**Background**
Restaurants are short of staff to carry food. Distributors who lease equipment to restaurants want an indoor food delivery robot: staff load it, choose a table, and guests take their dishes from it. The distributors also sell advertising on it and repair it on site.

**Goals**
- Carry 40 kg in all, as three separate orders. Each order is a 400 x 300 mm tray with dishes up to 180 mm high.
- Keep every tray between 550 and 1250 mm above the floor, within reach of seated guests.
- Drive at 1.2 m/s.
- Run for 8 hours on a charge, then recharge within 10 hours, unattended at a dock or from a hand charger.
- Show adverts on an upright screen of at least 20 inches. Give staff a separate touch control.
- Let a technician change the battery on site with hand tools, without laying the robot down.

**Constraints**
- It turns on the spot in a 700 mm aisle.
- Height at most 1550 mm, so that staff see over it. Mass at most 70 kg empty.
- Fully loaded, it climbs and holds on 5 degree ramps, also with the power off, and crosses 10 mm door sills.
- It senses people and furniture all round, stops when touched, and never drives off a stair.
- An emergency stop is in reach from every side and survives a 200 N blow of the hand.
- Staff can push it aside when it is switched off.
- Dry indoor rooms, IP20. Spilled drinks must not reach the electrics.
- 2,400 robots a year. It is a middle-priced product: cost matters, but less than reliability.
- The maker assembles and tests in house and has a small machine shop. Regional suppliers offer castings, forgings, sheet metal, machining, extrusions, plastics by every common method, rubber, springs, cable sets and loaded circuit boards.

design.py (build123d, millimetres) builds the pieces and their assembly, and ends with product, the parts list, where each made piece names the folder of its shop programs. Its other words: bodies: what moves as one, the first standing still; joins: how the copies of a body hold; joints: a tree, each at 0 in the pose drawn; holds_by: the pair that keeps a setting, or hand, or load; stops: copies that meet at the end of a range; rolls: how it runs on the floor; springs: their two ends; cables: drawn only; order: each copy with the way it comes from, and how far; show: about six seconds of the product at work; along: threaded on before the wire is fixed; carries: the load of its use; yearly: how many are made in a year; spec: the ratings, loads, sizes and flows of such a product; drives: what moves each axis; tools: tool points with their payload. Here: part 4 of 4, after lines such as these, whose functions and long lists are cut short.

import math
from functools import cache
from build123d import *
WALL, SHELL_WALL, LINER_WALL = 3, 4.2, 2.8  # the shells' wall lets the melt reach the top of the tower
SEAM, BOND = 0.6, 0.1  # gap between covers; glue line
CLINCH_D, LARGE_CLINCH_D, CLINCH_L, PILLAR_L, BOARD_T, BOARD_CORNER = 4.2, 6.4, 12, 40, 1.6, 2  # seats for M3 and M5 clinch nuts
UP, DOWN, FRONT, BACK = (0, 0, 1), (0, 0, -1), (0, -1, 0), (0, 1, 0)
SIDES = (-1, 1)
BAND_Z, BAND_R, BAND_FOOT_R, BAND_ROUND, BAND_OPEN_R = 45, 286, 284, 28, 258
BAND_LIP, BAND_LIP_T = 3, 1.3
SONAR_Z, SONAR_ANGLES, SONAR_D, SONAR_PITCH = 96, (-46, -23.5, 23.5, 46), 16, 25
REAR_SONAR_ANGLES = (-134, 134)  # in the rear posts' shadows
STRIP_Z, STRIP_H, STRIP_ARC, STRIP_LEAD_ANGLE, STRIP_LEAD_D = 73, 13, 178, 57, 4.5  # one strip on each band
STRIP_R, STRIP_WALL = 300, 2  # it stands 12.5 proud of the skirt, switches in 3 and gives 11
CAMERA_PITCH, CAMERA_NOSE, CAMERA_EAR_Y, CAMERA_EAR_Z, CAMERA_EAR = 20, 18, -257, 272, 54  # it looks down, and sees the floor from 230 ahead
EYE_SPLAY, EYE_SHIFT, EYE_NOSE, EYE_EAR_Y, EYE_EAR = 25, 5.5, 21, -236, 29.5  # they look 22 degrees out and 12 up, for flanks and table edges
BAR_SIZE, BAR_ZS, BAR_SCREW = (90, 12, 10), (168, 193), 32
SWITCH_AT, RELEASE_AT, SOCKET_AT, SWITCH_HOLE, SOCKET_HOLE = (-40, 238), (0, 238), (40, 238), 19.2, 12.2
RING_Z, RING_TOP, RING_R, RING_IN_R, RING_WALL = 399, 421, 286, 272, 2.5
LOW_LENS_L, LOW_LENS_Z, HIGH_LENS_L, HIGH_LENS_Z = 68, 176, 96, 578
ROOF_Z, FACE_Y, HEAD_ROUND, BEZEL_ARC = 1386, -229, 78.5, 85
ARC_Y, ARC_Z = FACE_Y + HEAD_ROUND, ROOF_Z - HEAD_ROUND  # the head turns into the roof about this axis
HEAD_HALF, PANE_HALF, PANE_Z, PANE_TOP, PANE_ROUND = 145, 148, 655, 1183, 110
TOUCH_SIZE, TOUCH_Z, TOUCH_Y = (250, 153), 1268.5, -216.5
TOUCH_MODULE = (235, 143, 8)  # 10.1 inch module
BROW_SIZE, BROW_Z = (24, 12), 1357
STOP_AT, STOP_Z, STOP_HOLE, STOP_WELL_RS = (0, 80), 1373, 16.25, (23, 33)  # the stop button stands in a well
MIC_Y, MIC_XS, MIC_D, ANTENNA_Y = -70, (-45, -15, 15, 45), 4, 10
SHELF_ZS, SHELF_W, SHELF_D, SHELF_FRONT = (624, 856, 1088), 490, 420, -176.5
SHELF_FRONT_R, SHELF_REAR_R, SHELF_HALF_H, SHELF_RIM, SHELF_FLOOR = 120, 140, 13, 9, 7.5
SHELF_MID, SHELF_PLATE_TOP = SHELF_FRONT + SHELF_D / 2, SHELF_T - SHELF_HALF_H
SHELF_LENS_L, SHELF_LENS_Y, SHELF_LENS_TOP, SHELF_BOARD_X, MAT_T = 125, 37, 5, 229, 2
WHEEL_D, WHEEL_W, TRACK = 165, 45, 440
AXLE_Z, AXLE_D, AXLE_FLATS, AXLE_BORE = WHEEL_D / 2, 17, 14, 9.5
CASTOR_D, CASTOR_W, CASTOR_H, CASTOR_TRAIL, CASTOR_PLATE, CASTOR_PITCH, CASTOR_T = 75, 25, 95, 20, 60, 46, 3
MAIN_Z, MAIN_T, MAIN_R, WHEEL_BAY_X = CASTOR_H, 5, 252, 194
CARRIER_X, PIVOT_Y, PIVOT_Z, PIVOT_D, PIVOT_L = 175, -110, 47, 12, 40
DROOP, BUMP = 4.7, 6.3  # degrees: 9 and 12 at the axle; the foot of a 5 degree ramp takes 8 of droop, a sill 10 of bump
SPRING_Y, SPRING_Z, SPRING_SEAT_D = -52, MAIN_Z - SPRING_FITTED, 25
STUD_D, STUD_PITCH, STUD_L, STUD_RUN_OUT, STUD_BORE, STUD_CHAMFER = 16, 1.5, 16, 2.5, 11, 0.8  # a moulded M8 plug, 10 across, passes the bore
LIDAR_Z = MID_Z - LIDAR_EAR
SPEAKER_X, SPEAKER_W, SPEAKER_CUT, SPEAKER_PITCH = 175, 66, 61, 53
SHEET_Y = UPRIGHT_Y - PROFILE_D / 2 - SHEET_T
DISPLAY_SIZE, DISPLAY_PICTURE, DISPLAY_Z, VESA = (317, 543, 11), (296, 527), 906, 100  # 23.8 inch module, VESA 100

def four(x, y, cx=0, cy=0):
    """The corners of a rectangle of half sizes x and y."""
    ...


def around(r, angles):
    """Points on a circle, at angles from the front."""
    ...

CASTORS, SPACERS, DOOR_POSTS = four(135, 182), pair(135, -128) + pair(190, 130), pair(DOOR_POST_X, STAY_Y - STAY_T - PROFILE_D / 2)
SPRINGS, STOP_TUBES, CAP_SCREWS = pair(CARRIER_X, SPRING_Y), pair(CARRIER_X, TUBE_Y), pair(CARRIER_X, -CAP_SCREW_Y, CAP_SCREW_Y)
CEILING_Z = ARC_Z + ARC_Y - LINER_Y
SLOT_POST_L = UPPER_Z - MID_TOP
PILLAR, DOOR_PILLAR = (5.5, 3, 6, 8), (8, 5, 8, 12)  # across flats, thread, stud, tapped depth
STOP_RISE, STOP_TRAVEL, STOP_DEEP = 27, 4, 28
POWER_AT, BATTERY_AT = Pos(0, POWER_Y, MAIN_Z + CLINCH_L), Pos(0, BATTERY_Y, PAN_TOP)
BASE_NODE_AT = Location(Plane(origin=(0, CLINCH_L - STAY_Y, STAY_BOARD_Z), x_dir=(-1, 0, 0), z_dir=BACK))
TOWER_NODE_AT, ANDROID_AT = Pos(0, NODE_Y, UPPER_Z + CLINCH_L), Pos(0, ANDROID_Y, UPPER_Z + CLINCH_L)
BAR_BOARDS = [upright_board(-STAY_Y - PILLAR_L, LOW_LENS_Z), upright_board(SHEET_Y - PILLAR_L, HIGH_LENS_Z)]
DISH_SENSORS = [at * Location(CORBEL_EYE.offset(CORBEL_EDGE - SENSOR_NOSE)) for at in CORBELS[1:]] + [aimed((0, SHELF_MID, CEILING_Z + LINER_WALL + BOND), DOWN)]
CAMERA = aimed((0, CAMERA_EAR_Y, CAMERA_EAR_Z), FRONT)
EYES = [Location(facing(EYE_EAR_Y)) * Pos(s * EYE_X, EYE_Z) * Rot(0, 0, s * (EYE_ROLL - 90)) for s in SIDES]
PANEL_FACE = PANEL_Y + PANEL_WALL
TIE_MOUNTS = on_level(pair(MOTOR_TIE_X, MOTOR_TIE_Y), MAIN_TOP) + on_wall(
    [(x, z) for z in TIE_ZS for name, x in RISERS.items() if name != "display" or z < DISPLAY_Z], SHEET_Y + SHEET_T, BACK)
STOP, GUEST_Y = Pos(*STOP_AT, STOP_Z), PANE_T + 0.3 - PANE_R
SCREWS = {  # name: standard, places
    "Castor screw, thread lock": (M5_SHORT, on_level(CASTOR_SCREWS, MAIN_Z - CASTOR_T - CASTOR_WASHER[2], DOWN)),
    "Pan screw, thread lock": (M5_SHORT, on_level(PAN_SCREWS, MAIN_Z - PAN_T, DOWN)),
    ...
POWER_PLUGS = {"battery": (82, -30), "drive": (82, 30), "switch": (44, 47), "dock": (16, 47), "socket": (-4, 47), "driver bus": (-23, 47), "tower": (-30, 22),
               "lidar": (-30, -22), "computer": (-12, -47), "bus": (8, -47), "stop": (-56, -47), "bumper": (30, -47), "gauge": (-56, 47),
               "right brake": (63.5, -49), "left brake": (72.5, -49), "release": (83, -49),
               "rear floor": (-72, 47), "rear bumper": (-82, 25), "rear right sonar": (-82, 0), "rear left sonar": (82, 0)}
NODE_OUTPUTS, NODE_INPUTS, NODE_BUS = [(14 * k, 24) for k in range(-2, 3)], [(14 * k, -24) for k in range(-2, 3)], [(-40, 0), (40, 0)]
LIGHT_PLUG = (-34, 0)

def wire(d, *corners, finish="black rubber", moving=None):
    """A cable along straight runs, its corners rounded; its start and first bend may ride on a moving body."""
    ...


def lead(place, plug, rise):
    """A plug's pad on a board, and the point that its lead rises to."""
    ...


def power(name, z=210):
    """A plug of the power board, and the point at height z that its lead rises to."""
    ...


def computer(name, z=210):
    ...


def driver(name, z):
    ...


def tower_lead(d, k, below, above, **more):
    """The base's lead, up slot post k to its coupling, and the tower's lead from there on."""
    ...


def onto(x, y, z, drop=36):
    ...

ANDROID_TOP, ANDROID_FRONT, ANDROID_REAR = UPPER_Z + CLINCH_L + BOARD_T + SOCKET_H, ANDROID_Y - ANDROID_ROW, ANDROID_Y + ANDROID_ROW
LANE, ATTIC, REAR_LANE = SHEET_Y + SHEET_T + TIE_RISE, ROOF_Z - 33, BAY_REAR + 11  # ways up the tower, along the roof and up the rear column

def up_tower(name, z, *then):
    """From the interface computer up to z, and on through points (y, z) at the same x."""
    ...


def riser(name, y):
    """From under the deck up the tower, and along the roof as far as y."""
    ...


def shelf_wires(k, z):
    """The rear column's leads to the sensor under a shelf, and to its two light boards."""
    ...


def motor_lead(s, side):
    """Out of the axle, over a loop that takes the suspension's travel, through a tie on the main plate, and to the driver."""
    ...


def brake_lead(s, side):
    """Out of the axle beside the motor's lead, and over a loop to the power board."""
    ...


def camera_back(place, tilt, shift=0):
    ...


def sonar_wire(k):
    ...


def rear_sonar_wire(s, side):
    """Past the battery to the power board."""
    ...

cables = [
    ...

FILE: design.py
    *[way(s, side) for way in (motor_lead, brake_lead) for s, side in zip(SIDES, ("right", "left"))],
    wire(4.5, *power("driver bus", 170), (0, -16, 170), (62, -16, 170), (62, 110, 170), *driver("bus", 170)),
    # The charging panel's leads run beside the battery, so that it lifts out past them.
    wire(4, *power("switch", 256), (-66, 0, 256), (-66, 180, 256), (-SWITCH_AT[0], 208, SWITCH_AT[1]), (-SWITCH_AT[0], PANEL_FACE - 24, SWITCH_AT[1])),
    wire(3, *power("release", 264), (-60, -10, 264), (-60, 185, 264), (RELEASE_AT[0], 222, RELEASE_AT[1]), (RELEASE_AT[0], PANEL_FACE - 24, RELEASE_AT[1])),
    wire(4, *power("socket", 246), (-72, 0, 246), (-72, 185, 246), (-SOCKET_AT[0], 220, SOCKET_AT[1]), (-SOCKET_AT[0], PANEL_FACE - 18.5, SOCKET_AT[1])),
    *[wire(2.5, (16.5, PANEL_FACE - 2, z), (25, PANEL_FACE - 2, z), (25, y, z), (x, y, z + 20), (x, y, 240), (x, 200, 234), (s * 2 - 80, 175, 234), (s * 2 - 80, 2, 234),
           *lead(POWER_AT, (POWER_PLUGS["dock"][0] + s * 2, POWER_PLUGS["dock"][1]), 128)[::-1], finish=colour)
      for s, x, y, z, colour in ((1, 21, 247, BAR_ZS[0], "black rubber"), (-1, 15, 254, BAR_ZS[1], "red rubber"))],
    wire(3, *((*around(r, [STRIP_LEAD_ANGLE])[0], z) for r, z in ((BAND_R - 1, STRIP_Z + STRIP_H / 2), (266, STRIP_Z + STRIP_H / 2), (266, 230))), (150, -100, 230), *power("bumper", 230)[::-1]),
    *tower_lead(4.5, 0, power("stop", 235), [(-130, -120, 490), *riser("stop", STOP_AT[1] - 30), (-38, STOP_AT[1], STOP_Z - STOP_DEEP + 6), (-7.4, STOP_AT[1], STOP_Z - STOP_DEEP + 6)], finish="yellow rubber"),
    *tower_lead(5, 1, computer("tower", 245)[::-1], onto(57, ANDROID_REAR, ANDROID_TOP, 36), finish="blue rubber"),
    *tower_lead(4, 2, [*lead(BASE_NODE_AT, NODE_BUS[1], 40), (-100, -130, 200), (-100, 100, 255)], lead(TOWER_NODE_AT, NODE_BUS[0], 40)[::-1]),
    *tower_lead(5, 3, [*power("tower", 264), (90, -10, 264)], onto(45, ANDROID_REAR, ANDROID_TOP, 48), finish="red rubber"),
    wire(4, *power("computer", 200), *computer("supply", 200)),
    wire(4, *power("bus"), (-10, -150, 205), *lead(BASE_NODE_AT, NODE_BUS[0], 40)[::-1]),
    wire(3, *power("lidar", 275), (-15, 0, 275), (-15, 0, LIDAR_Z)),
    wire(4, (15, 0, LIDAR_Z), (15, 0, 272), *computer("lidar", 272)),
    wire(4, *camera_back(CAMERA, CAMERA_PITCH), (0, -185, 265), (0, -185, 230), *computer("front camera", 190)),
    *[wire(4, *camera_back(eye, -EYE_SPLAY, -EYE_SHIFT), *computer(side + " camera", 225)) for eye, side in zip(EYES, ("right", "left"))],
    *[sonar_wire(k) for k in range(4)],
    *[rear_sonar_wire(s, side) for s, side in zip(SIDES, ("right", "left"))],
    wire(3, *((*around(r, [STRIP_LEAD_ANGLE + 180])[0], z) for r, z in ((BAND_R - 1, STRIP_Z + STRIP_H / 2), (266, STRIP_Z + STRIP_H / 2), (266, 170))),
         (-150, 165, 170), (-105, 100, 170), (-100, 20, 170), *power("rear bumper", 170)[::-1]),
    wire(2.5, (0, 262, 107), (0, 250, 107), (-66, 242, 107), (-66, 40, 107), (-66, 20, 140), *power("rear floor", 140)[::-1]),
    wire(2.5, (0, -262, 107), (0, -254, 107), (0, -243, 118), (0, -216, 118), (0, -216, 150), *lead(BASE_NODE_AT, NODE_INPUTS[2], 18)[::-1]),
    wire(2, *lead(BASE_NODE_AT, NODE_OUTPUTS[0], 16), (28, -208, 236), (28, -258, 236), (14, -260, 142), (0, -260, 142), lead(BAR_BOARDS[0], LIGHT_PLUG, 0)[0]),
    wire(5, *up_tower("display", DISPLAY_Z - 165, (SHEET_Y, DISPLAY_Z - 140))),
    wire(4, *up_tower("touch screen", TOUCH_Z - 33, (TOUCH_Y + TOUCH_MODULE[2] - BOND, TOUCH_Z))),
    wire(3, *up_tower("brow camera", ARC_Z + 15, (-172, BROW_Z)), (0, -172, BROW_Z), (0, -188, BROW_Z)),
    wire(2, *up_tower("guest camera", TOUCH_Z - 38, (-205.2, TOUCH_Z - 24)), (-60, -205.2, TOUCH_Z - 24), (-124, -205.2, 1216), (-134, -212, 1206), (-134, -220, PANE_TOP + 3),
         (-12, -220, PANE_TOP + 3), (0, -228, PANE_TOP - 3), (0, GUEST_Y + 6, PANE_TOP - 3)),  # and under the ledge
    wire(3, *up_tower("microphones", ATTIC, (MIC_Y, ATTIC), (MIC_Y, ROOF_Z - WALL - 3))),
    wire(1.5, *up_tower("antenna", ATTIC, (ANTENNA_Y, ATTIC), (ANTENNA_Y, ROOF_Z - WALL - 0.9))),
    *[wire(3, *onto(s * 30, ANDROID_REAR, ANDROID_TOP, 60)[::-1], *onto(s * SPEAKER_X, 0, RING_Z + 34, 42)) for s in SIDES],
    wire(2.5, *lead(TOWER_NODE_AT, NODE_OUTPUTS[4], 28), (135, 205, 436), (*around(RING_IN_R + 5, [147])[0], 434), (*around(RING_IN_R + 3.3, [147])[0], RING_Z + 16)),
    wire(2, *lead(TOWER_NODE_AT, NODE_OUTPUTS[3], 95), (20, -190, 503), (14, -224, 503), (14, -224, HIGH_LENS_Z + LIGHT_PLUG[0]), (0, -228, HIGH_LENS_Z + LIGHT_PLUG[0]), lead(BAR_BOARDS[1], LIGHT_PLUG, 0)[0]),
    wire(2.5, *lead(TOWER_NODE_AT, NODE_INPUTS[3], 85), *riser("ceiling", SHELF_MID), (0, SHELF_MID, ATTIC + 5), (0, SHELF_MID, CEILING_Z + 9)),
    *[w for k, z in enumerate(SHELF_ZS) for w in shelf_wires(k, z)],
]


# ---------------------------------------------------------------- the product
def each(piece, *numbers):
    return [f"{piece}-{n}" for n in numbers]


def run(piece, first, last):
    return each(piece, *range(first, last + 1))


def made(material, finish, **more):
    return {"material": material, "finish": finish, **more}


def bought(name, finish, grams, material="ABS", **more):
    return {"bought": name, "finish": finish, "grams": grams, "material": material, **more}


def thread(d, pitch, z0, z1, male=False, at=(0, 0)):
    return {"male": male, "d": d, "pitch": pitch, "from": [*at, z0], "to": [*at, z1]}


def put(names, way=UP, travel=30, **more):
    return {"put": [names] if isinstance(names, str) else names, "from": list(way), "travel": travel, **more}


def group(name, first, *steps, way=UP, travel=100, **more):
    return [{"group": name, "steps": [{"put": [first]}, *steps]}, put("@" + name, way, travel, **more)]


def drive_in(name, first, last, well=0):
    """The steps for these screws, each along its own axis, through a well so deep."""
    ways = {}
    for n in range(first, last + 1):
        ways.setdefault(tuple(round(v) for v in Plane(SCREWS[name][1][n - 1]).z_dir), []).append(f"{name}-{n}")
    return [put(names, way, int(SCREWS[name][0].split("x")[1]) + 2 + well) for way, names in ways.items()]


WHITE, BLACK, GLOSS, GREY, CYAN = "#f1f1f4 plastic", "#232325 plastic", "#101012 plastic", "#48484b plastic", "#10e6e6 plastic"
STEEL, SHEET_ALLOY, PROFILE_ALLOY = "mild steel S235", "aluminium 5052-H32", "aluminium 6063-T6"
MADE = {
    "Front band": made("ABS", "#333335 plastic"), "Rear band": made("ABS", "#333335 plastic"), "Front skirt": made("ABS", WHITE), "Rear skirt": made("ABS", WHITE),
    "Slot cover": made("ABS", GLOSS), "Sensor fascia": made("ABS", GLOSS), "Charging panel": made("PC-ABS V0", BLACK), "Belt dish": made("ABS", WHITE),
    "Ring segment": made("PC", CYAN), "Front shell": made("ABS", WHITE), "Rear shell": made("ABS", WHITE), "Deck": made("ABS", GREY),
    "Front liner": made("ABS", BLACK), "Rear liner": made("ABS", BLACK), "Head bezel": made("ABS", GLOSS), "Roof": made("ABS", WHITE), "Roof liner": made("ABS", BLACK),
    "Shelf pan": made("ABS", BLACK), "Bracket cover": made("ABS", GREY),
    "Display window": made("acrylic", "#19191c plastic"), "Low lens": made("acrylic", CYAN), "High lens": made("acrylic", CYAN), "Shelf lens": made("acrylic", CYAN),
    "Shelf mat": made("silicone", "black rubber"), "Deck hatch": made(SHEET_ALLOY, "dark grey paint"), "Battery pad": made("foam", "black foam"), "Droop ring": made("rubber NBR", "black rubber"),
    "Main plate": made(STEEL, "zinc steel"), "Lidar plate": made(SHEET_ALLOY, "aluminium"), "Upper plate": made(SHEET_ALLOY, "aluminium"), "Belly pan": made(STEEL, "black paint"),
    "Battery bridge": made(STEEL, "zinc steel"), "Panel stay": made(STEEL, "zinc steel"), "Foot bracket": made(STEEL, "zinc steel"), "Axle cap": made(STEEL, "zinc steel"),
    "Display carrier": made(SHEET_ALLOY, "aluminium"), "Shelf plate": made(SHEET_ALLOY, "dark grey paint"), "Shelf arm": made(PROFILE_ALLOY, "dark grey paint"),
    "Front upright": made(PROFILE_ALLOY, "aluminium"), "Rear upright": made(PROFILE_ALLOY, "aluminium"), "Roof arm": made(PROFILE_ALLOY, "aluminium"),
    "Spacer post": made("aluminium 6061-T6", "aluminium"), "Deck post": made("aluminium 6061-T6", "aluminium"), "Stop tube": made("stainless steel 304", "stainless steel"),
    "Slot post": made("steel C45", "blackened steel", threads=[thread(STUD_D, STUD_PITCH, -STUD_L, -STUD_RUN_OUT, True),
                                                              thread(STUD_D, STUD_PITCH, SLOT_POST_L + STUD_L, SLOT_POST_L + STUD_RUN_OUT, True)]),
    "Wheel carrier": made("aluminium 6061-T6", "aluminium"), "Wheel spring": made("spring steel", "blackened steel"), "Contact bar": made("brass C360", "nickel"),
    "Power board": made("FR4", "green"), "Controller board": made("FR4", "green"), "Light board": made("FR4", "white"),
    "Pivot bracket": made(STEEL, "zinc steel"), "Charging plate": made(STEEL, "zinc steel"), "Door post": made(PROFILE_ALLOY, "aluminium"),
    "Shelf rail": made(PROFILE_ALLOY, "dark grey paint"), "Low bracket cover": made("ABS", GREY), "Hatch gasket": made("foam", "black foam"),
    "Shelf lug": made(SHEET_ALLOY, "dark grey paint"), "Shelf ledge": made(PROFILE_ALLOY, "aluminium"), "Bump ring": made("rubber NBR", "black rubber", folder="droop_ring"),
    "Corner plate": made(STEEL, "zinc steel"),
}
HUB = "servo hub motor 6.5 inch, 24 V 200 W, 5 N m rated, 15 N m peak, 144 rpm, 1024-line magnetic encoder, spring-applied brake 6 N m, 24 V 8 W, with tyre"
CASTOR, STOP_BUTTON = "swivel castor, top plate 60 x 60, 75 x 25 polyurethane, 50 kg", "low-profile mushroom emergency stop, M16, 30 V 3 A, latching, 2 NC"
POWER_SWITCH, RELEASE_BUTTON, DC_SOCKET = "latching push switch 19 mm, 36 V 5 A", "momentary push button 19 mm, 36 V 5 A", "DC barrel socket, panel 5.5 x 2.5, M12, 30 V 5 A"
BOUGHT = {
    "Hub motor stator": bought(HUB, "steel", 880, "steel"), "Hub motor winding": bought(HUB, "copper", 400, "copper"), "Hub motor encoder": bought(HUB, "green", 10, "FR4"),
    "Hub motor brake": bought(HUB, "zinc steel", 570, "steel"), "Hub motor brake disc": bought(HUB, "dark grey plastic", 25, "aluminium"),
    "Hub bearing inner ring": bought(HUB, "steel", 16, "bearing steel"), "Hub bearing outer ring": bought(HUB, "steel", 23, "bearing steel"),
    "Hub motor magnets": bought(HUB, "nickel", 170, "neodymium"), "Hub motor rotor": bought(HUB, "black paint", 700, "steel"),
    "Hub motor cover": bought(HUB, "black paint", 130, "aluminium"), "Tyre": bought(HUB, "black rubber", 360, "rubber"),
    "Castor plate": bought(CASTOR, "zinc steel", 130, "zinc steel"), "Castor fork": bought(CASTOR, "zinc steel", 145, "zinc steel"), "Castor wheel": bought(CASTOR, "dark grey rubber", 87, "polyurethane on nylon"),
    "Guide bush": bought("flanged plain bush 12 x 14 x 15, flange 20, plastic", "dark grey plastic", 1.1, "filled pa6 with solid lubricant"),
    "Pivot screw": bought("shoulder screw 12 x 40, M10, ISO 7379, 12.9", "blackened steel", 57.9, "alloy steel 12.9", threads=[thread(10, 1.5, -3, -16, True)]),
    "Spring washer": bought("large or penny washer M6, 25 x 1.5, zinc steel", "zinc steel", 5.4, "mild steel"),
    "Antistatic strap": bought("antistatic strap 12 x 110", "dark grey rubber", 4, "rubber"),
    "Battery": bought("lithium-ion battery 25.9 V 24 Ah, 620 Wh, with handle, protection board, thermistor and CAN gauge", "blue plastic", 4500),
    "Navigation computer": bought("navigation computer in a finned case, 12 V 18 W, with inertial unit and CAN", "black paint", 750, "aluminium"),
    "Motor driver": bought("two-channel hub servo driver 24 V, 15 A rated, 30 A peak, CANopen, separate 12 V logic supply, quick-stop and limit inputs", "black paint", 420, "aluminium"),
    "Interface computer": bought("Android board 12 V 6 W, with Wi-Fi and 2 x 5 W amplifier", "green", 160, "FR4"),
    "Lidar": bought("360 degree lidar scanner, 30 m, 5 V 2 W", GLOSS, 190),
    "Front depth camera": bought("stereo depth camera 90 mm with tilt bracket, USB 5 V 2 W", "#24484c plastic", 75), "Side depth camera": bought("depth camera 46 mm with tilt bracket, USB 5 V 1 W", "#6c7078 plastic", 30),
    "Ultrasonic sensor": bought("twin ultrasonic range sensor 3.3 V", "#dcdcdc plastic", 14), "Floor sensor": bought("infrared floor sensor with window, 8 zones in a row 30 degrees wide, 3.3 V", GLOSS, 35),
    "Bumper strip": bought("miniature safety edge 13 x 15, normally closed, 30 V", "dark grey rubber", 108, "rubber"),
    "Dish sensor": bought("time-of-flight sensor, 8 x 8 zones, 60 degree field, I2C, 3.3 V", GLOSS, 2), "Guest camera": bought("camera module, USB 5 V", "#3a3d46 plastic", 4), "Brow camera": bought("wide-angle camera module, USB 5 V", "#050506 plastic", 6),
    "Microphone array": bought("four-microphone array, USB 5 V", "green", 10, "FR4"), "Antenna": bought("adhesive Wi-Fi antenna 2.4 GHz", BLACK, 2),
    "Speaker": bought("voice loudspeaker 2.5 inch, square frame, 4 ohm 5 W", "zinc steel", 138, "zinc steel"),
    "Ring LED strip": bought("flexible LED strip, cyan, 12 V 4 W, self-adhesive", CYAN, 35, "polyimide"),
    "Display": bought("23.8 inch LCD module 12 V 16 W, VESA 100", GLOSS, 2500, "steel", threads=[thread(4, 0.7, 0, 8, at=p) for p in four(VESA / 2, VESA / 2)]),
    "Touch screen": bought("10.1 inch touch screen 12 V 3 W", "#1c1d22 plastic", 380, "glass"),
    "Power switch": bought(POWER_SWITCH, "stainless steel", 20, "stainless steel", threads=[thread(19, 1, -12, 0, True)]),
    "Power switch nut": bought(POWER_SWITCH, "nickel", 3, "brass", threads=[thread(19, 1, 0, 3)]),
    "Brake release button": bought(RELEASE_BUTTON, "stainless steel", 20, "stainless steel", threads=[thread(19, 1, -12, 0, True)]),
    "Brake release button nut": bought(RELEASE_BUTTON, "nickel", 3, "brass", threads=[thread(19, 1, 0, 3)]),
    "Charging socket": bought(DC_SOCKET, BLACK, 3, "pa6", threads=[thread(12, 1, -12, 0, True)]), "Charging socket nut": bought(DC_SOCKET, "nickel", 2, "brass", threads=[thread(12, 1, 0, 4)]),
    "Emergency stop button body": bought(STOP_BUTTON, BLACK, 10, "pa6", threads=[thread(16, 1, -12, 0, True)]), "Emergency stop button head": bought(STOP_BUTTON, "red plastic", 6, "pa6"),
    "Emergency stop button nut": bought(STOP_BUTTON, "grey plastic", 1.5, "pa6", threads=[thread(16, 1, 0, 4)]),
    "Grommet": bought("open grommet for a 9 hole in 2.5 sheet, bore 6", "black rubber", 0.4, "rubber"),
    "Ring terminal": bought("ring terminal M4, 1.5 mm2", "tin", 0.8, "copper"),
    "Liner sleeve": bought("knurled compression limiter 5.8 x 8 x 3", "blackened steel", 0.6, "steel"),  # drawn smooth, over its knurl
    "Hole plug": bought("hole plug 10 mm, flat head 13, panel 0.8 to 3.2", "black plastic", 0.5, "pa66"),
    "Tower coupling": bought("M8 cable plug and socket, 4 pins, 30 V 4 A, in a self-adhesive clip", BLACK, 14, "pa6"),
    "Cable tie mount": bought("self-adhesive tie mount 10 x 14 with a 2.5 cable tie", BLACK, 0.5, "pa6"),
    **{name: bought(f"brass pillar M{d}, {PILLAR_L} long, with stud", "brass", grams, "brass", threads=[thread(d, pitch, -stud, 0, True), thread(d, pitch, PILLAR_L, PILLAR_L - depth)])
       for name, (_, d, stud, depth), pitch, grams in (("Pillar", PILLAR, 0.5, 8), ("Door pillar", DOOR_PILLAR, 0.8, 18))},
    "Standoff": {"bought": "STANDOFF M3x12"}, "Clinch nut": {"bought": "CLINCH M3"}, "Large clinch nut": {"bought": "CLINCH M5"}, "Post nut": {"bought": "ISO4035 M16x1.5"},
    "Pivot nut": {"bought": "ISO7040 M10"}, "Dowel pin": {"bought": "ISO2338 4x8"}, "Sealing washer": {"bought": "NYLON M4"}, "Castor washer": {"bought": "ISO7089 M5"},
    "Corner nut": {"bought": "ISO7040 M5"},
    **{name: {"bought": standard} for name, (standard, _) in SCREWS.items()},
}
for name in ("Shelf screw", "Liner screw", "Column screw", "Pan boss screw", "Deck screw", "Band screw"):
    BOUGHT[name]["finish"] = "blackened steel"

WHEELS = {"right": 1, "left": 2}
CORNERS = {"front right": 1, "front left": 2, "rear right": 3, "rear left": 4}
AXLE_SCREW = "Axle screw, thread lock"


def stator_parts(n):
    return [f"Hub motor {part}-{n}" for part in ("stator", "winding", "encoder", "brake")] + run("Hub bearing inner ring", 2 * n - 1, 2 * n)


def rotor_parts(n):
    return [f"Hub motor {part}-{n}" for part in ("rotor", "magnets", "cover", "brake disc")] + run("Hub bearing outer ring", 2 * n - 1, 2 * n) + [f"Tyre-{n}"]

def drive_steps(s, side, n):
    """The arm goes on from below and is drawn up against its spring by the stop tube's screw; the motor follows from above."""
    return [put(f"Pivot bracket-{n}", DOWN), *drive_in("Bracket screw, thread lock", 2 * n - 1, 2 * n, 60), put(f"Wheel spring-{n}", DOWN),
            *group(side + " stop", f"Stop tube-{n}", put(f"Bump ring-{n}"), way=DOWN, travel=30),
            *group(side + " arm", f"Wheel carrier-{n}", put(f"Guide bush-{2 * n - 1}", (-1, 0, 0)), put(f"Guide bush-{2 * n}", (1, 0, 0)), way=DOWN, travel=70),
            put(f"Pivot screw-{n}", (s, 0, 0), 60), put(f"Pivot nut-{n}", (-s, 0, 0)), put(f"Droop ring-{n}", DOWN), put(f"Spring washer-{n}", DOWN), *drive_in("Spring screw, thread lock", n, n),
            put(stator_parts(n) + rotor_parts(n), travel=110), put(f"Axle cap-{n}"), *drive_in(AXLE_SCREW, 2 * n - 1, 2 * n)]


def corner_steps(s, n):
    """The outer plate goes onto its pegs and takes the bolts; the inner one goes over their ends. A spanner holds each nut while its bolt is driven from outside."""
    return [put(f"Corner plate-{n}", (s, 0, 0)), *drive_in("Corner bolt", 4 * n - 3, 4 * n), put(f"Corner plate-{n + 2}", (-s, 0, 0)), put(run("Corner nut", 4 * n - 3, 4 * n), (-s, 0, 0))]


def shelf_steps(n):
    two = lambda piece, first=0: run(piece, first + 2 * n - 1, first + 2 * n)
    cover = group(f"bracket cover {n}", f"Bracket cover-{n - 1}", put(f"Dish sensor-{n - 1}", SENSOR_BACK), way=FRONT, travel=50) if n > 1 else [put("Low bracket cover-1", FRONT, 50)]
    steps = [{"put": [f"Shelf plate-{n}"]}, put(two("Shelf arm")), put(two("Shelf rail")), put(f"Shelf lug-{n}", DOWN), put(f"Grommet-{n}", DOWN), put(two("Light board", 2)),
             *group(f"pan {n}", f"Shelf pan-{n}", put(two("Shelf lens"), DOWN), travel=30), *drive_in("Pan boss screw", 8 * n - 7, 8 * n)]
    return [{"group": f"shelf {n}", "steps": steps}, {"put": [f"@shelf {n}"], "path": [[0, 1.2, 3], [540, 0, 0]]},
            *drive_in("Shelf screw", 2 * n - 1, 2 * n), *drive_in("Shelf screw", 6 + n, 6 + n), *cover, *drive_in("Column screw", 2 * n + 1, 2 * n + 2, 40), put(f"Shelf mat-{n}")]


SENSOR_BACK = tuple(-Plane(DISH_SENSORS[0]).z_dir)
POST_SCREW, FRAME_SCREW, FOOT_SCREW, CHASSIS_SCREW = (f"{kind} screw, thread lock" for kind in ("Post", "Frame", "Foot", "Chassis"))
# Service: the rear skirt comes off with two screws, and gives the fuses, driver and lidar. With the charging plate and its bridge off (four screws), the battery is unplugged, lifted 68 by its handle,
# which leaves 44 over it for the hand, and drawn out between the door posts. Bands, castors and swing arms with their motors come off from below. With the front band off, a long driver frees the front skirt, which hides the computer.
# The lowest shelf and the deck hatch give the tower's boards, couplings and speakers. The head, with its touch screen, comes off with four screws behind the liner's plugs.
order = [
    {"put": ["Main plate-1"]}, put(run("Standoff", 1, 6), DOWN), put(run("Dowel pin", 1, 4), DOWN), put(["Antistatic strap-1", "Belly pan-1"], DOWN),
    *drive_in("Strap screw", 1, 1), *drive_in("Pan screw, thread lock", 1, 4),
    put(run("Spacer post", 1, 4) + run("Door post", 1, 2)), *drive_in(POST_SCREW, 1, 4), *drive_in("Door post screw", 1, 2), *drive_steps(-1, "right", 1), *drive_steps(1, "left", 2),
    *[put([f"Castor {part}-{n}" for part in ("plate", "fork", "wheel")], DOWN, 60) for n in CORNERS.values()], put(run("Castor washer", 1, 16), DOWN, 10), *drive_in("Castor screw, thread lock", 1, 16),
    put(["Navigation computer-1", "Motor driver-1", *run("Cable tie mount", 1, 2)], travel=60), *drive_in(CHASSIS_SCREW, 1, 8), put("Power board-1"), *drive_in("Board screw", 1, 6),
    *group("sensor front", "Panel stay-1", put(run("Clinch nut", 1, 2), BACK), put(run("Clinch nut", 5, 6), DOWN), put(run("Standoff", 7, 10), FRONT), put("Controller board-1", BACK), *drive_in("Board screw", 7, 10),
           put(run("Pillar", 1, 2), FRONT), put("Light board-1", FRONT), *drive_in("Board screw", 19, 20),
           *group("fascia", "Sensor fascia-1", put(["Front depth camera-1", *run("Side depth camera", 1, 2)], BACK, 50), *drive_in("Fascia screw", 1, 6), way=FRONT, travel=60),
           *drive_in("Fascia screw", 7, 10), way=FRONT),
    *drive_in(CHASSIS_SCREW, 9, 10),
    *group("lidar deck", "Lidar plate-1", put(run("Slot post", 1, 4)), put(run("Post nut", 1, 4), DOWN), put("Lidar-1", DOWN, 70), *drive_in("Lidar screw", 1, 4), travel=40),
    *drive_in(POST_SCREW, 5, 8), *drive_in("Door post screw", 3, 4), *drive_in("Stay screw", 1, 2),
    *group("skirt", "Front skirt-1", put("Low lens-1", FRONT), way=FRONT, travel=300),
    put("Slot cover-1", travel=110), *drive_in("Cover screw", 1, 8),
    {"group": "front bumper", "steps": [{"put": ["Front band-1"]}, *[put(f"Ultrasonic sensor-{n + 1}", (*around(-1, [a])[0], 0)) for n, a in enumerate(SONAR_ANGLES)],
                                        put("Floor sensor-1", BACK), put("Bumper strip-1", FRONT)]},
    {"put": ["@front bumper"], "path": [[0, 0, -BAND_LIP], [0, -300, 0]]},     *group("rear bumper", "Rear band-1", *[put(f"Ultrasonic sensor-{n + 5}", (*around(-1, [a])[0], 0)) for n, a in enumerate(REAR_SONAR_ANGLES)],
           put("Floor sensor-2", FRONT), put("Bumper strip-2", BACK), way=BACK, travel=300), *drive_in("Band screw", 1, 8),
    *group("tower", "Upper plate-1", put(run("Standoff", 11, 18), DOWN), put(run("Speaker", 1, 2)), *drive_in("Speaker screw", 1, 8),
           put([*run("Front upright", 1, 2), "Rear upright-1"]), *drive_in(FRAME_SCREW, 1, 3), put(run("Foot bracket", 1, 3)), *drive_in(FRAME_SCREW, 4, 9), *drive_in(FOOT_SCREW, 1, 6),
           put(run("Deck post", 1, 4)), *drive_in("Deck screw", 1, 4), put("Belt dish-1", DOWN, 50), *drive_in("Dish screw", 1, 8), travel=60),
    put(run("Post nut", 5, 8)), put(run("Foot bracket", 4, 7)), *drive_in(FOOT_SCREW, 7, 14),
    put(["Interface computer-1", "Controller board-2", *run("Tower coupling", 1, 4)]), *drive_in("Board screw", 11, 18),
    *[put(f"Ring segment-{n}") for n in range(1, 5)], *drive_in("Ring screw", 1, 8), put("Ring LED strip-1", travel=950),
    put(run("Roof arm", 1, 2), BACK, 60), *drive_in("Arm screw, thread lock", 1, 2), *corner_steps(-1, 1), *corner_steps(1, 2),
    *group("display", "Display carrier-1", put(run("Clinch nut", 3, 4) + run("Cable tie mount", 3, len(TIE_MOUNTS)), BACK), put("Display-1", FRONT), *drive_in("Display screw", 1, 4), put(run("Pillar", 3, 4), FRONT), put("Light board-2", FRONT), *drive_in("Board screw", 21, 22), way=FRONT),
    *drive_in(FRAME_SCREW, 10, 13),
    *group("front cover", "Front shell-1", put("High lens-1", FRONT), *group("window", "Display window-1", put("Guest camera-1", BACK), way=BACK), way=FRONT, travel=300), put("Rear shell-1", BACK, 300), *drive_in("Shell screw", 1, 8),
    *group("head", "Head bezel-1", put("Touch screen-1", FRONT), put("Brow camera-1", BACK), way=FRONT), *drive_in("Bezel screw", 1, 4),
    {"put": ["Deck-1"], "path": [[0, 0, 720], [0, 600, 0]]}, put("Hatch gasket-1"), put("Deck hatch-1"), put(run("Sealing washer", 1, 4)), *drive_in("Deck screw", 5, 8),
    {"group": "front lining", "steps": [{"put": ["Front liner-1"]}, put(run("Liner sleeve", 1, 8), FRONT)]}, {"put": ["@front lining"], "path": [[0, 60, 0], [500, 0, 0]]},
    *drive_in("Liner screw", 1, 2), put(run("Hole plug", 1, 4), BACK),
    {"group": "rear lining", "steps": [{"put": ["Rear liner-1"]}, put(run("Liner sleeve", 9, 11), BACK)]}, {"put": ["@rear lining"], "path": [[0, -80, 0], [450, 0, 0]]},
    put(run("Shelf ledge", 1, 3), FRONT), *drive_in("Ledge screw", 1, 3), *drive_in("Column screw", 1, 2),
    *group("roof", "Roof-1", put(["Microphone array-1", "Antenna-1"], DOWN), put(["Emergency stop button body-1", "Emergency stop button head-1"], travel=40), put("Emergency stop button nut-1", DOWN, 40)),
    *drive_in("Roof screw", 1, 4),
    {"group": "ceiling", "steps": [{"put": ["Roof liner-1"]}, put("Dish sensor-3")]}, {"put": ["@ceiling"], "path": [[0, 40, 0], [0, 0, -50], [0, 450, 0]]},
    *drive_in("Liner screw", 3, 6, 40), *shelf_steps(1), *shelf_steps(2), *shelf_steps(3),
    {"put": ["Battery-1"], "path": [[0, 0, 68], [0, 300, 0]]},
    {"group": "charging rear", "steps": [
        {"put": ["Charging panel-1"]}, put([*run("Contact bar", 1, 2), "Power switch-1", "Brake release button-1", "Charging socket-1"], BACK, 40),
        put([*run("Ring terminal", 1, 2), "Power switch nut-1", "Brake release button nut-1", "Charging socket nut-1"], FRONT, 40), *drive_in("Contact screw", 1, 4), *drive_in("Terminal screw", 1, 2),
        *group("charging plate", "Charging plate-1", put(run("Large clinch nut", 1, 2), FRONT), put(run("Large clinch nut", 3, 4), BACK), put(run("Door pillar", 1, 2), BACK), way=FRONT),
        *drive_in("Panel screw", 1, 4), put("Battery bridge-1", FRONT), *drive_in("Bridge screw", 1, 2), put("Battery pad-1", DOWN)]},
    {"put": ["@charging rear"], "path": [[0, 0, 3], [0, 130, 0]]}, *drive_in("Door post screw", 5, 8),
    *group("door", "Rear skirt-1", put(run("Liner sleeve", 12, 13), BACK), way=BACK, travel=300), *drive_in("Skirt screw", 1, 2),
]

product = {
    "name": "Restaurant food delivery robot",
    "yearly": 2400,
    "pieces": {**{name: {"folder": name.lower().replace(" ", "_"), **entry} for name, entry in MADE.items()}, **BOUGHT},
    "bodies": {
        "frame": ["Main plate-1"],
        **{f"{side} carrier": [f"Wheel carrier-{n}", f"Axle cap-{n}", *run("Guide bush", 2 * n - 1, 2 * n), *run(AXLE_SCREW, 2 * n - 1, 2 * n), *stator_parts(n)] for side, n in WHEELS.items()},
        **{f"{side} wheel": rotor_parts(n) for side, n in WHEELS.items()},
        **{f"{corner} fork": [f"Castor fork-{n}"] for corner, n in CORNERS.items()},
        **{f"{corner} castor": [f"Castor wheel-{n}"] for corner, n in CORNERS.items()},
        "stop head": ["Emergency stop button head-1"],
    },
    "joins": [
        *[[f"Guide bush-{n + 1}", f"Wheel carrier-{n // 2 + 1}", "press"] for n in range(4)],
        *[[f"Dowel pin-{n}", "Main plate-1", "press"] for n in range(1, 5)],
        *[[f"Hub motor stator-{n}", f"Axle cap-{n}", "clamp"] for n in WHEELS.values()],
        # Standoffs and clinch nuts are pressed until the sheet flows into their grooves, which aren't drawn
        *[[f"Standoff-{n + 1}", host, "press"] for n, host in enumerate(6 * ["Main plate-1"] + 4 * ["Panel stay-1"] + 8 * ["Upper plate-1"])],
        *[[f"Clinch nut-{n + 1}", ("Panel stay-1", "Display carrier-1", "Panel stay-1")[n // 2], "press"] for n in range(6)],
        *[[f"Large clinch nut-{n}", "Charging plate-1", "press"] for n in range(1, 5)],
        *[[f"Cable tie mount-{n + 1}", "Main plate-1" if n < 2 else "Display carrier-1", "glue"] for n in range(len(TIE_MOUNTS))],
        *[[f"Liner sleeve-{n}", cover, "press"] for n, cover in ((3, "Front liner-1"), (4, "Front liner-1"), (10, "Rear liner-1"), (12, "Rear skirt-1"), (13, "Rear skirt-1"))],
        *[[f"Hole plug-{n}", "Front liner-1", "snap"] for n in range(1, 5)],
        *[[f"Tower coupling-{n}", "Upper plate-1", "glue"] for n in range(1, 5)],
        *[[f"Grommet-{n}", f"Shelf plate-{n}", "snap"] for n in (1, 2, 3)],
        *[[f"{ring} ring-{n}", f"Stop tube-{n}", "press"] for ring in ("Droop", "Bump") for n in WHEELS.values()],
        *[[f"Shelf {tube}-{n + 1}", f"Shelf plate-{n // 2 + 1}", "weld"] for tube in ("arm", "rail") for n in range(6)],  # TIG, stitched
        *[[f"Shelf rail-{n + 1}", f"Shelf arm-{n // 2 * 2 + k}", "weld"] for n in range(6) for k in (1, 2)],  # ground flush under the pan
        *[[f"Shelf lug-{n}", f"Shelf plate-{n}", "weld"] for n in (1, 2, 3)],
        *[[f"Shelf lens-{n + 1}", f"Shelf pan-{n // 2 + 1}", "glue"] for n in range(6)],
        *[[f"Light board-{n + 3}", f"Shelf plate-{n // 2 + 1}", "glue"] for n in range(6)],  # held by thermal tape
        *[[f"Shelf mat-{n}", f"Shelf pan-{n}", "rests"] for n in (1, 2, 3)],
        *[[f"Dish sensor-{n}", f"Bracket cover-{n}", "glue"] for n in (1, 2)],
        *[[f"Ultrasonic sensor-{n}", "Front band-1" if n < 5 else "Rear band-1", "glue"] for n in range(1, 7)],
        *[[f"{piece}-2", "Rear band-1", "glue"] for piece in ("Floor sensor", "Bumper strip")],
        *[["Ring LED strip-1", f"Ring segment-{n}", "glue"] for n in range(1, 5)],
        *[[f"{piece}-1", f"{host}-1", "glue"] for piece, host in (
            ("Floor sensor", "Front band"), ("Bumper strip", "Front band"), ("Low lens", "Front skirt"), ("High lens", "Front shell"), ("Display window", "Front shell"), ("Guest camera", "Display window"),
            ("Touch screen", "Head bezel"), ("Brow camera", "Head bezel"), ("Microphone array", "Roof"), ("Antenna", "Roof"), ("Battery pad", "Battery bridge"), ("Hatch gasket", "Deck"))],
        ["Dish sensor-3", "Roof liner-1", "glue"],
    ],
    "joints": [
        *[joint for s, (side, n) in zip(SIDES, WHEELS.items()) for joint in (
            {"name": f"{side} suspension", "type": "hinge", "on": "frame", "moves": f"{side} carrier", "at": [s * CARRIER_X, PIVOT_Y, PIVOT_Z], "axis": [1, 0, 0], "range": [-DROOP, BUMP], "holds_by": "load"},
            {"name": f"{side} wheel", "type": "hinge", "on": f"{side} carrier", "moves": f"{side} wheel", "at": [s * TRACK / 2, 0, AXLE_Z], "axis": [1, 0, 0]})],
        *[joint for (x, y), corner in zip(CASTORS, CORNERS) for joint in (
            {"name": f"{corner} swivel", "type": "hinge", "on": "frame", "moves": f"{corner} fork", "at": [x, y, CASTOR_H], "axis": UP},
            {"name": f"{corner} castor", "type": "hinge", "on": f"{corner} fork", "moves": f"{corner} castor", "at": [x, y + CASTOR_TRAIL, CASTOR_D / 2], "axis": [1, 0, 0]})],
        {"name": "stop button", "type": "slide", "on": "frame", "moves": "stop head", "at": [*STOP_AT, STOP_Z + STOP_RISE], "axis": DOWN, "range": [0, STOP_TRAVEL]},
    ],
    "stops": [stop for side, n in WHEELS.items() for stop in (
        {"joint": f"{side} suspension", "at": -DROOP, "between": [f"Wheel carrier-{n}", f"Droop ring-{n}"]},
        {"joint": f"{side} suspension", "at": BUMP, "between": [f"Wheel carrier-{n}", f"Bump ring-{n}"]})],
    "springs": [{"copy": f"Wheel spring-{n + 1}", "from": ["left carrier" if x > 0 else "right carrier", [x, y, SPRING_Z]], "to": ["frame", [x, y, MAIN_Z]]} for n, (x, y) in enumerate(SPRINGS)],
    "drives": [{"joint": f"{side} wheel", "by": [f"Hub motor stator-{n}", f"Hub motor rotor-{n}"], "rated": 5, "peak": 15, "speed": 860, "brake": True} for side, n in WHEELS.items()],
    "rolls": {"along": FRONT, "wheels": [*([f"{side} wheel", f"Tyre-{n}"] for side, n in WHEELS.items()), *([f"{corner} castor", f"Castor wheel-{n}"] for corner, n in CORNERS.items())]},
    "tools": [{"on": f"Shelf mat-{n + 1}", "at": [0, SHELF_MID, z + SHELF_FLOOR + MAT_T], "payload_kg": 13.4} for n, z in enumerate(SHELF_ZS)],
    "carries": [{"on": [f"Shelf pan-{n}"], "newtons": 131} for n in (1, 2, 3)],
    "cables": cables,
    "order": order,
    "show": [
        {"move": {"roll": 500}, "seconds": 1.5},
        {"move": {"roll": 600, "left suspension": 5.6, "right suspension": 5.6}, "seconds": 0.4},
        {"move": {"roll": 900, "left suspension": 0, "right suspension": 0}, "seconds": 1},
        {"light": True, "seconds": 1},
        {"move": {"roll": 840, **{f"{corner} swivel": 180 for corner in CORNERS}}, "seconds": 0.8},
        {"move": {"roll": 0}, "seconds": 2},
    ],
    "spec": {"size": [2 * STRIP_R, 2 * STRIP_R, 1400],
             "grams": 58000, "volts": 25.9, "watts": 77, "ip": 20, "run_hours": 8,
             "loads": [{"on": "Emergency stop button body-1", "newtons": 200, "way": DOWN}]},  # a blow with the flat hand
}
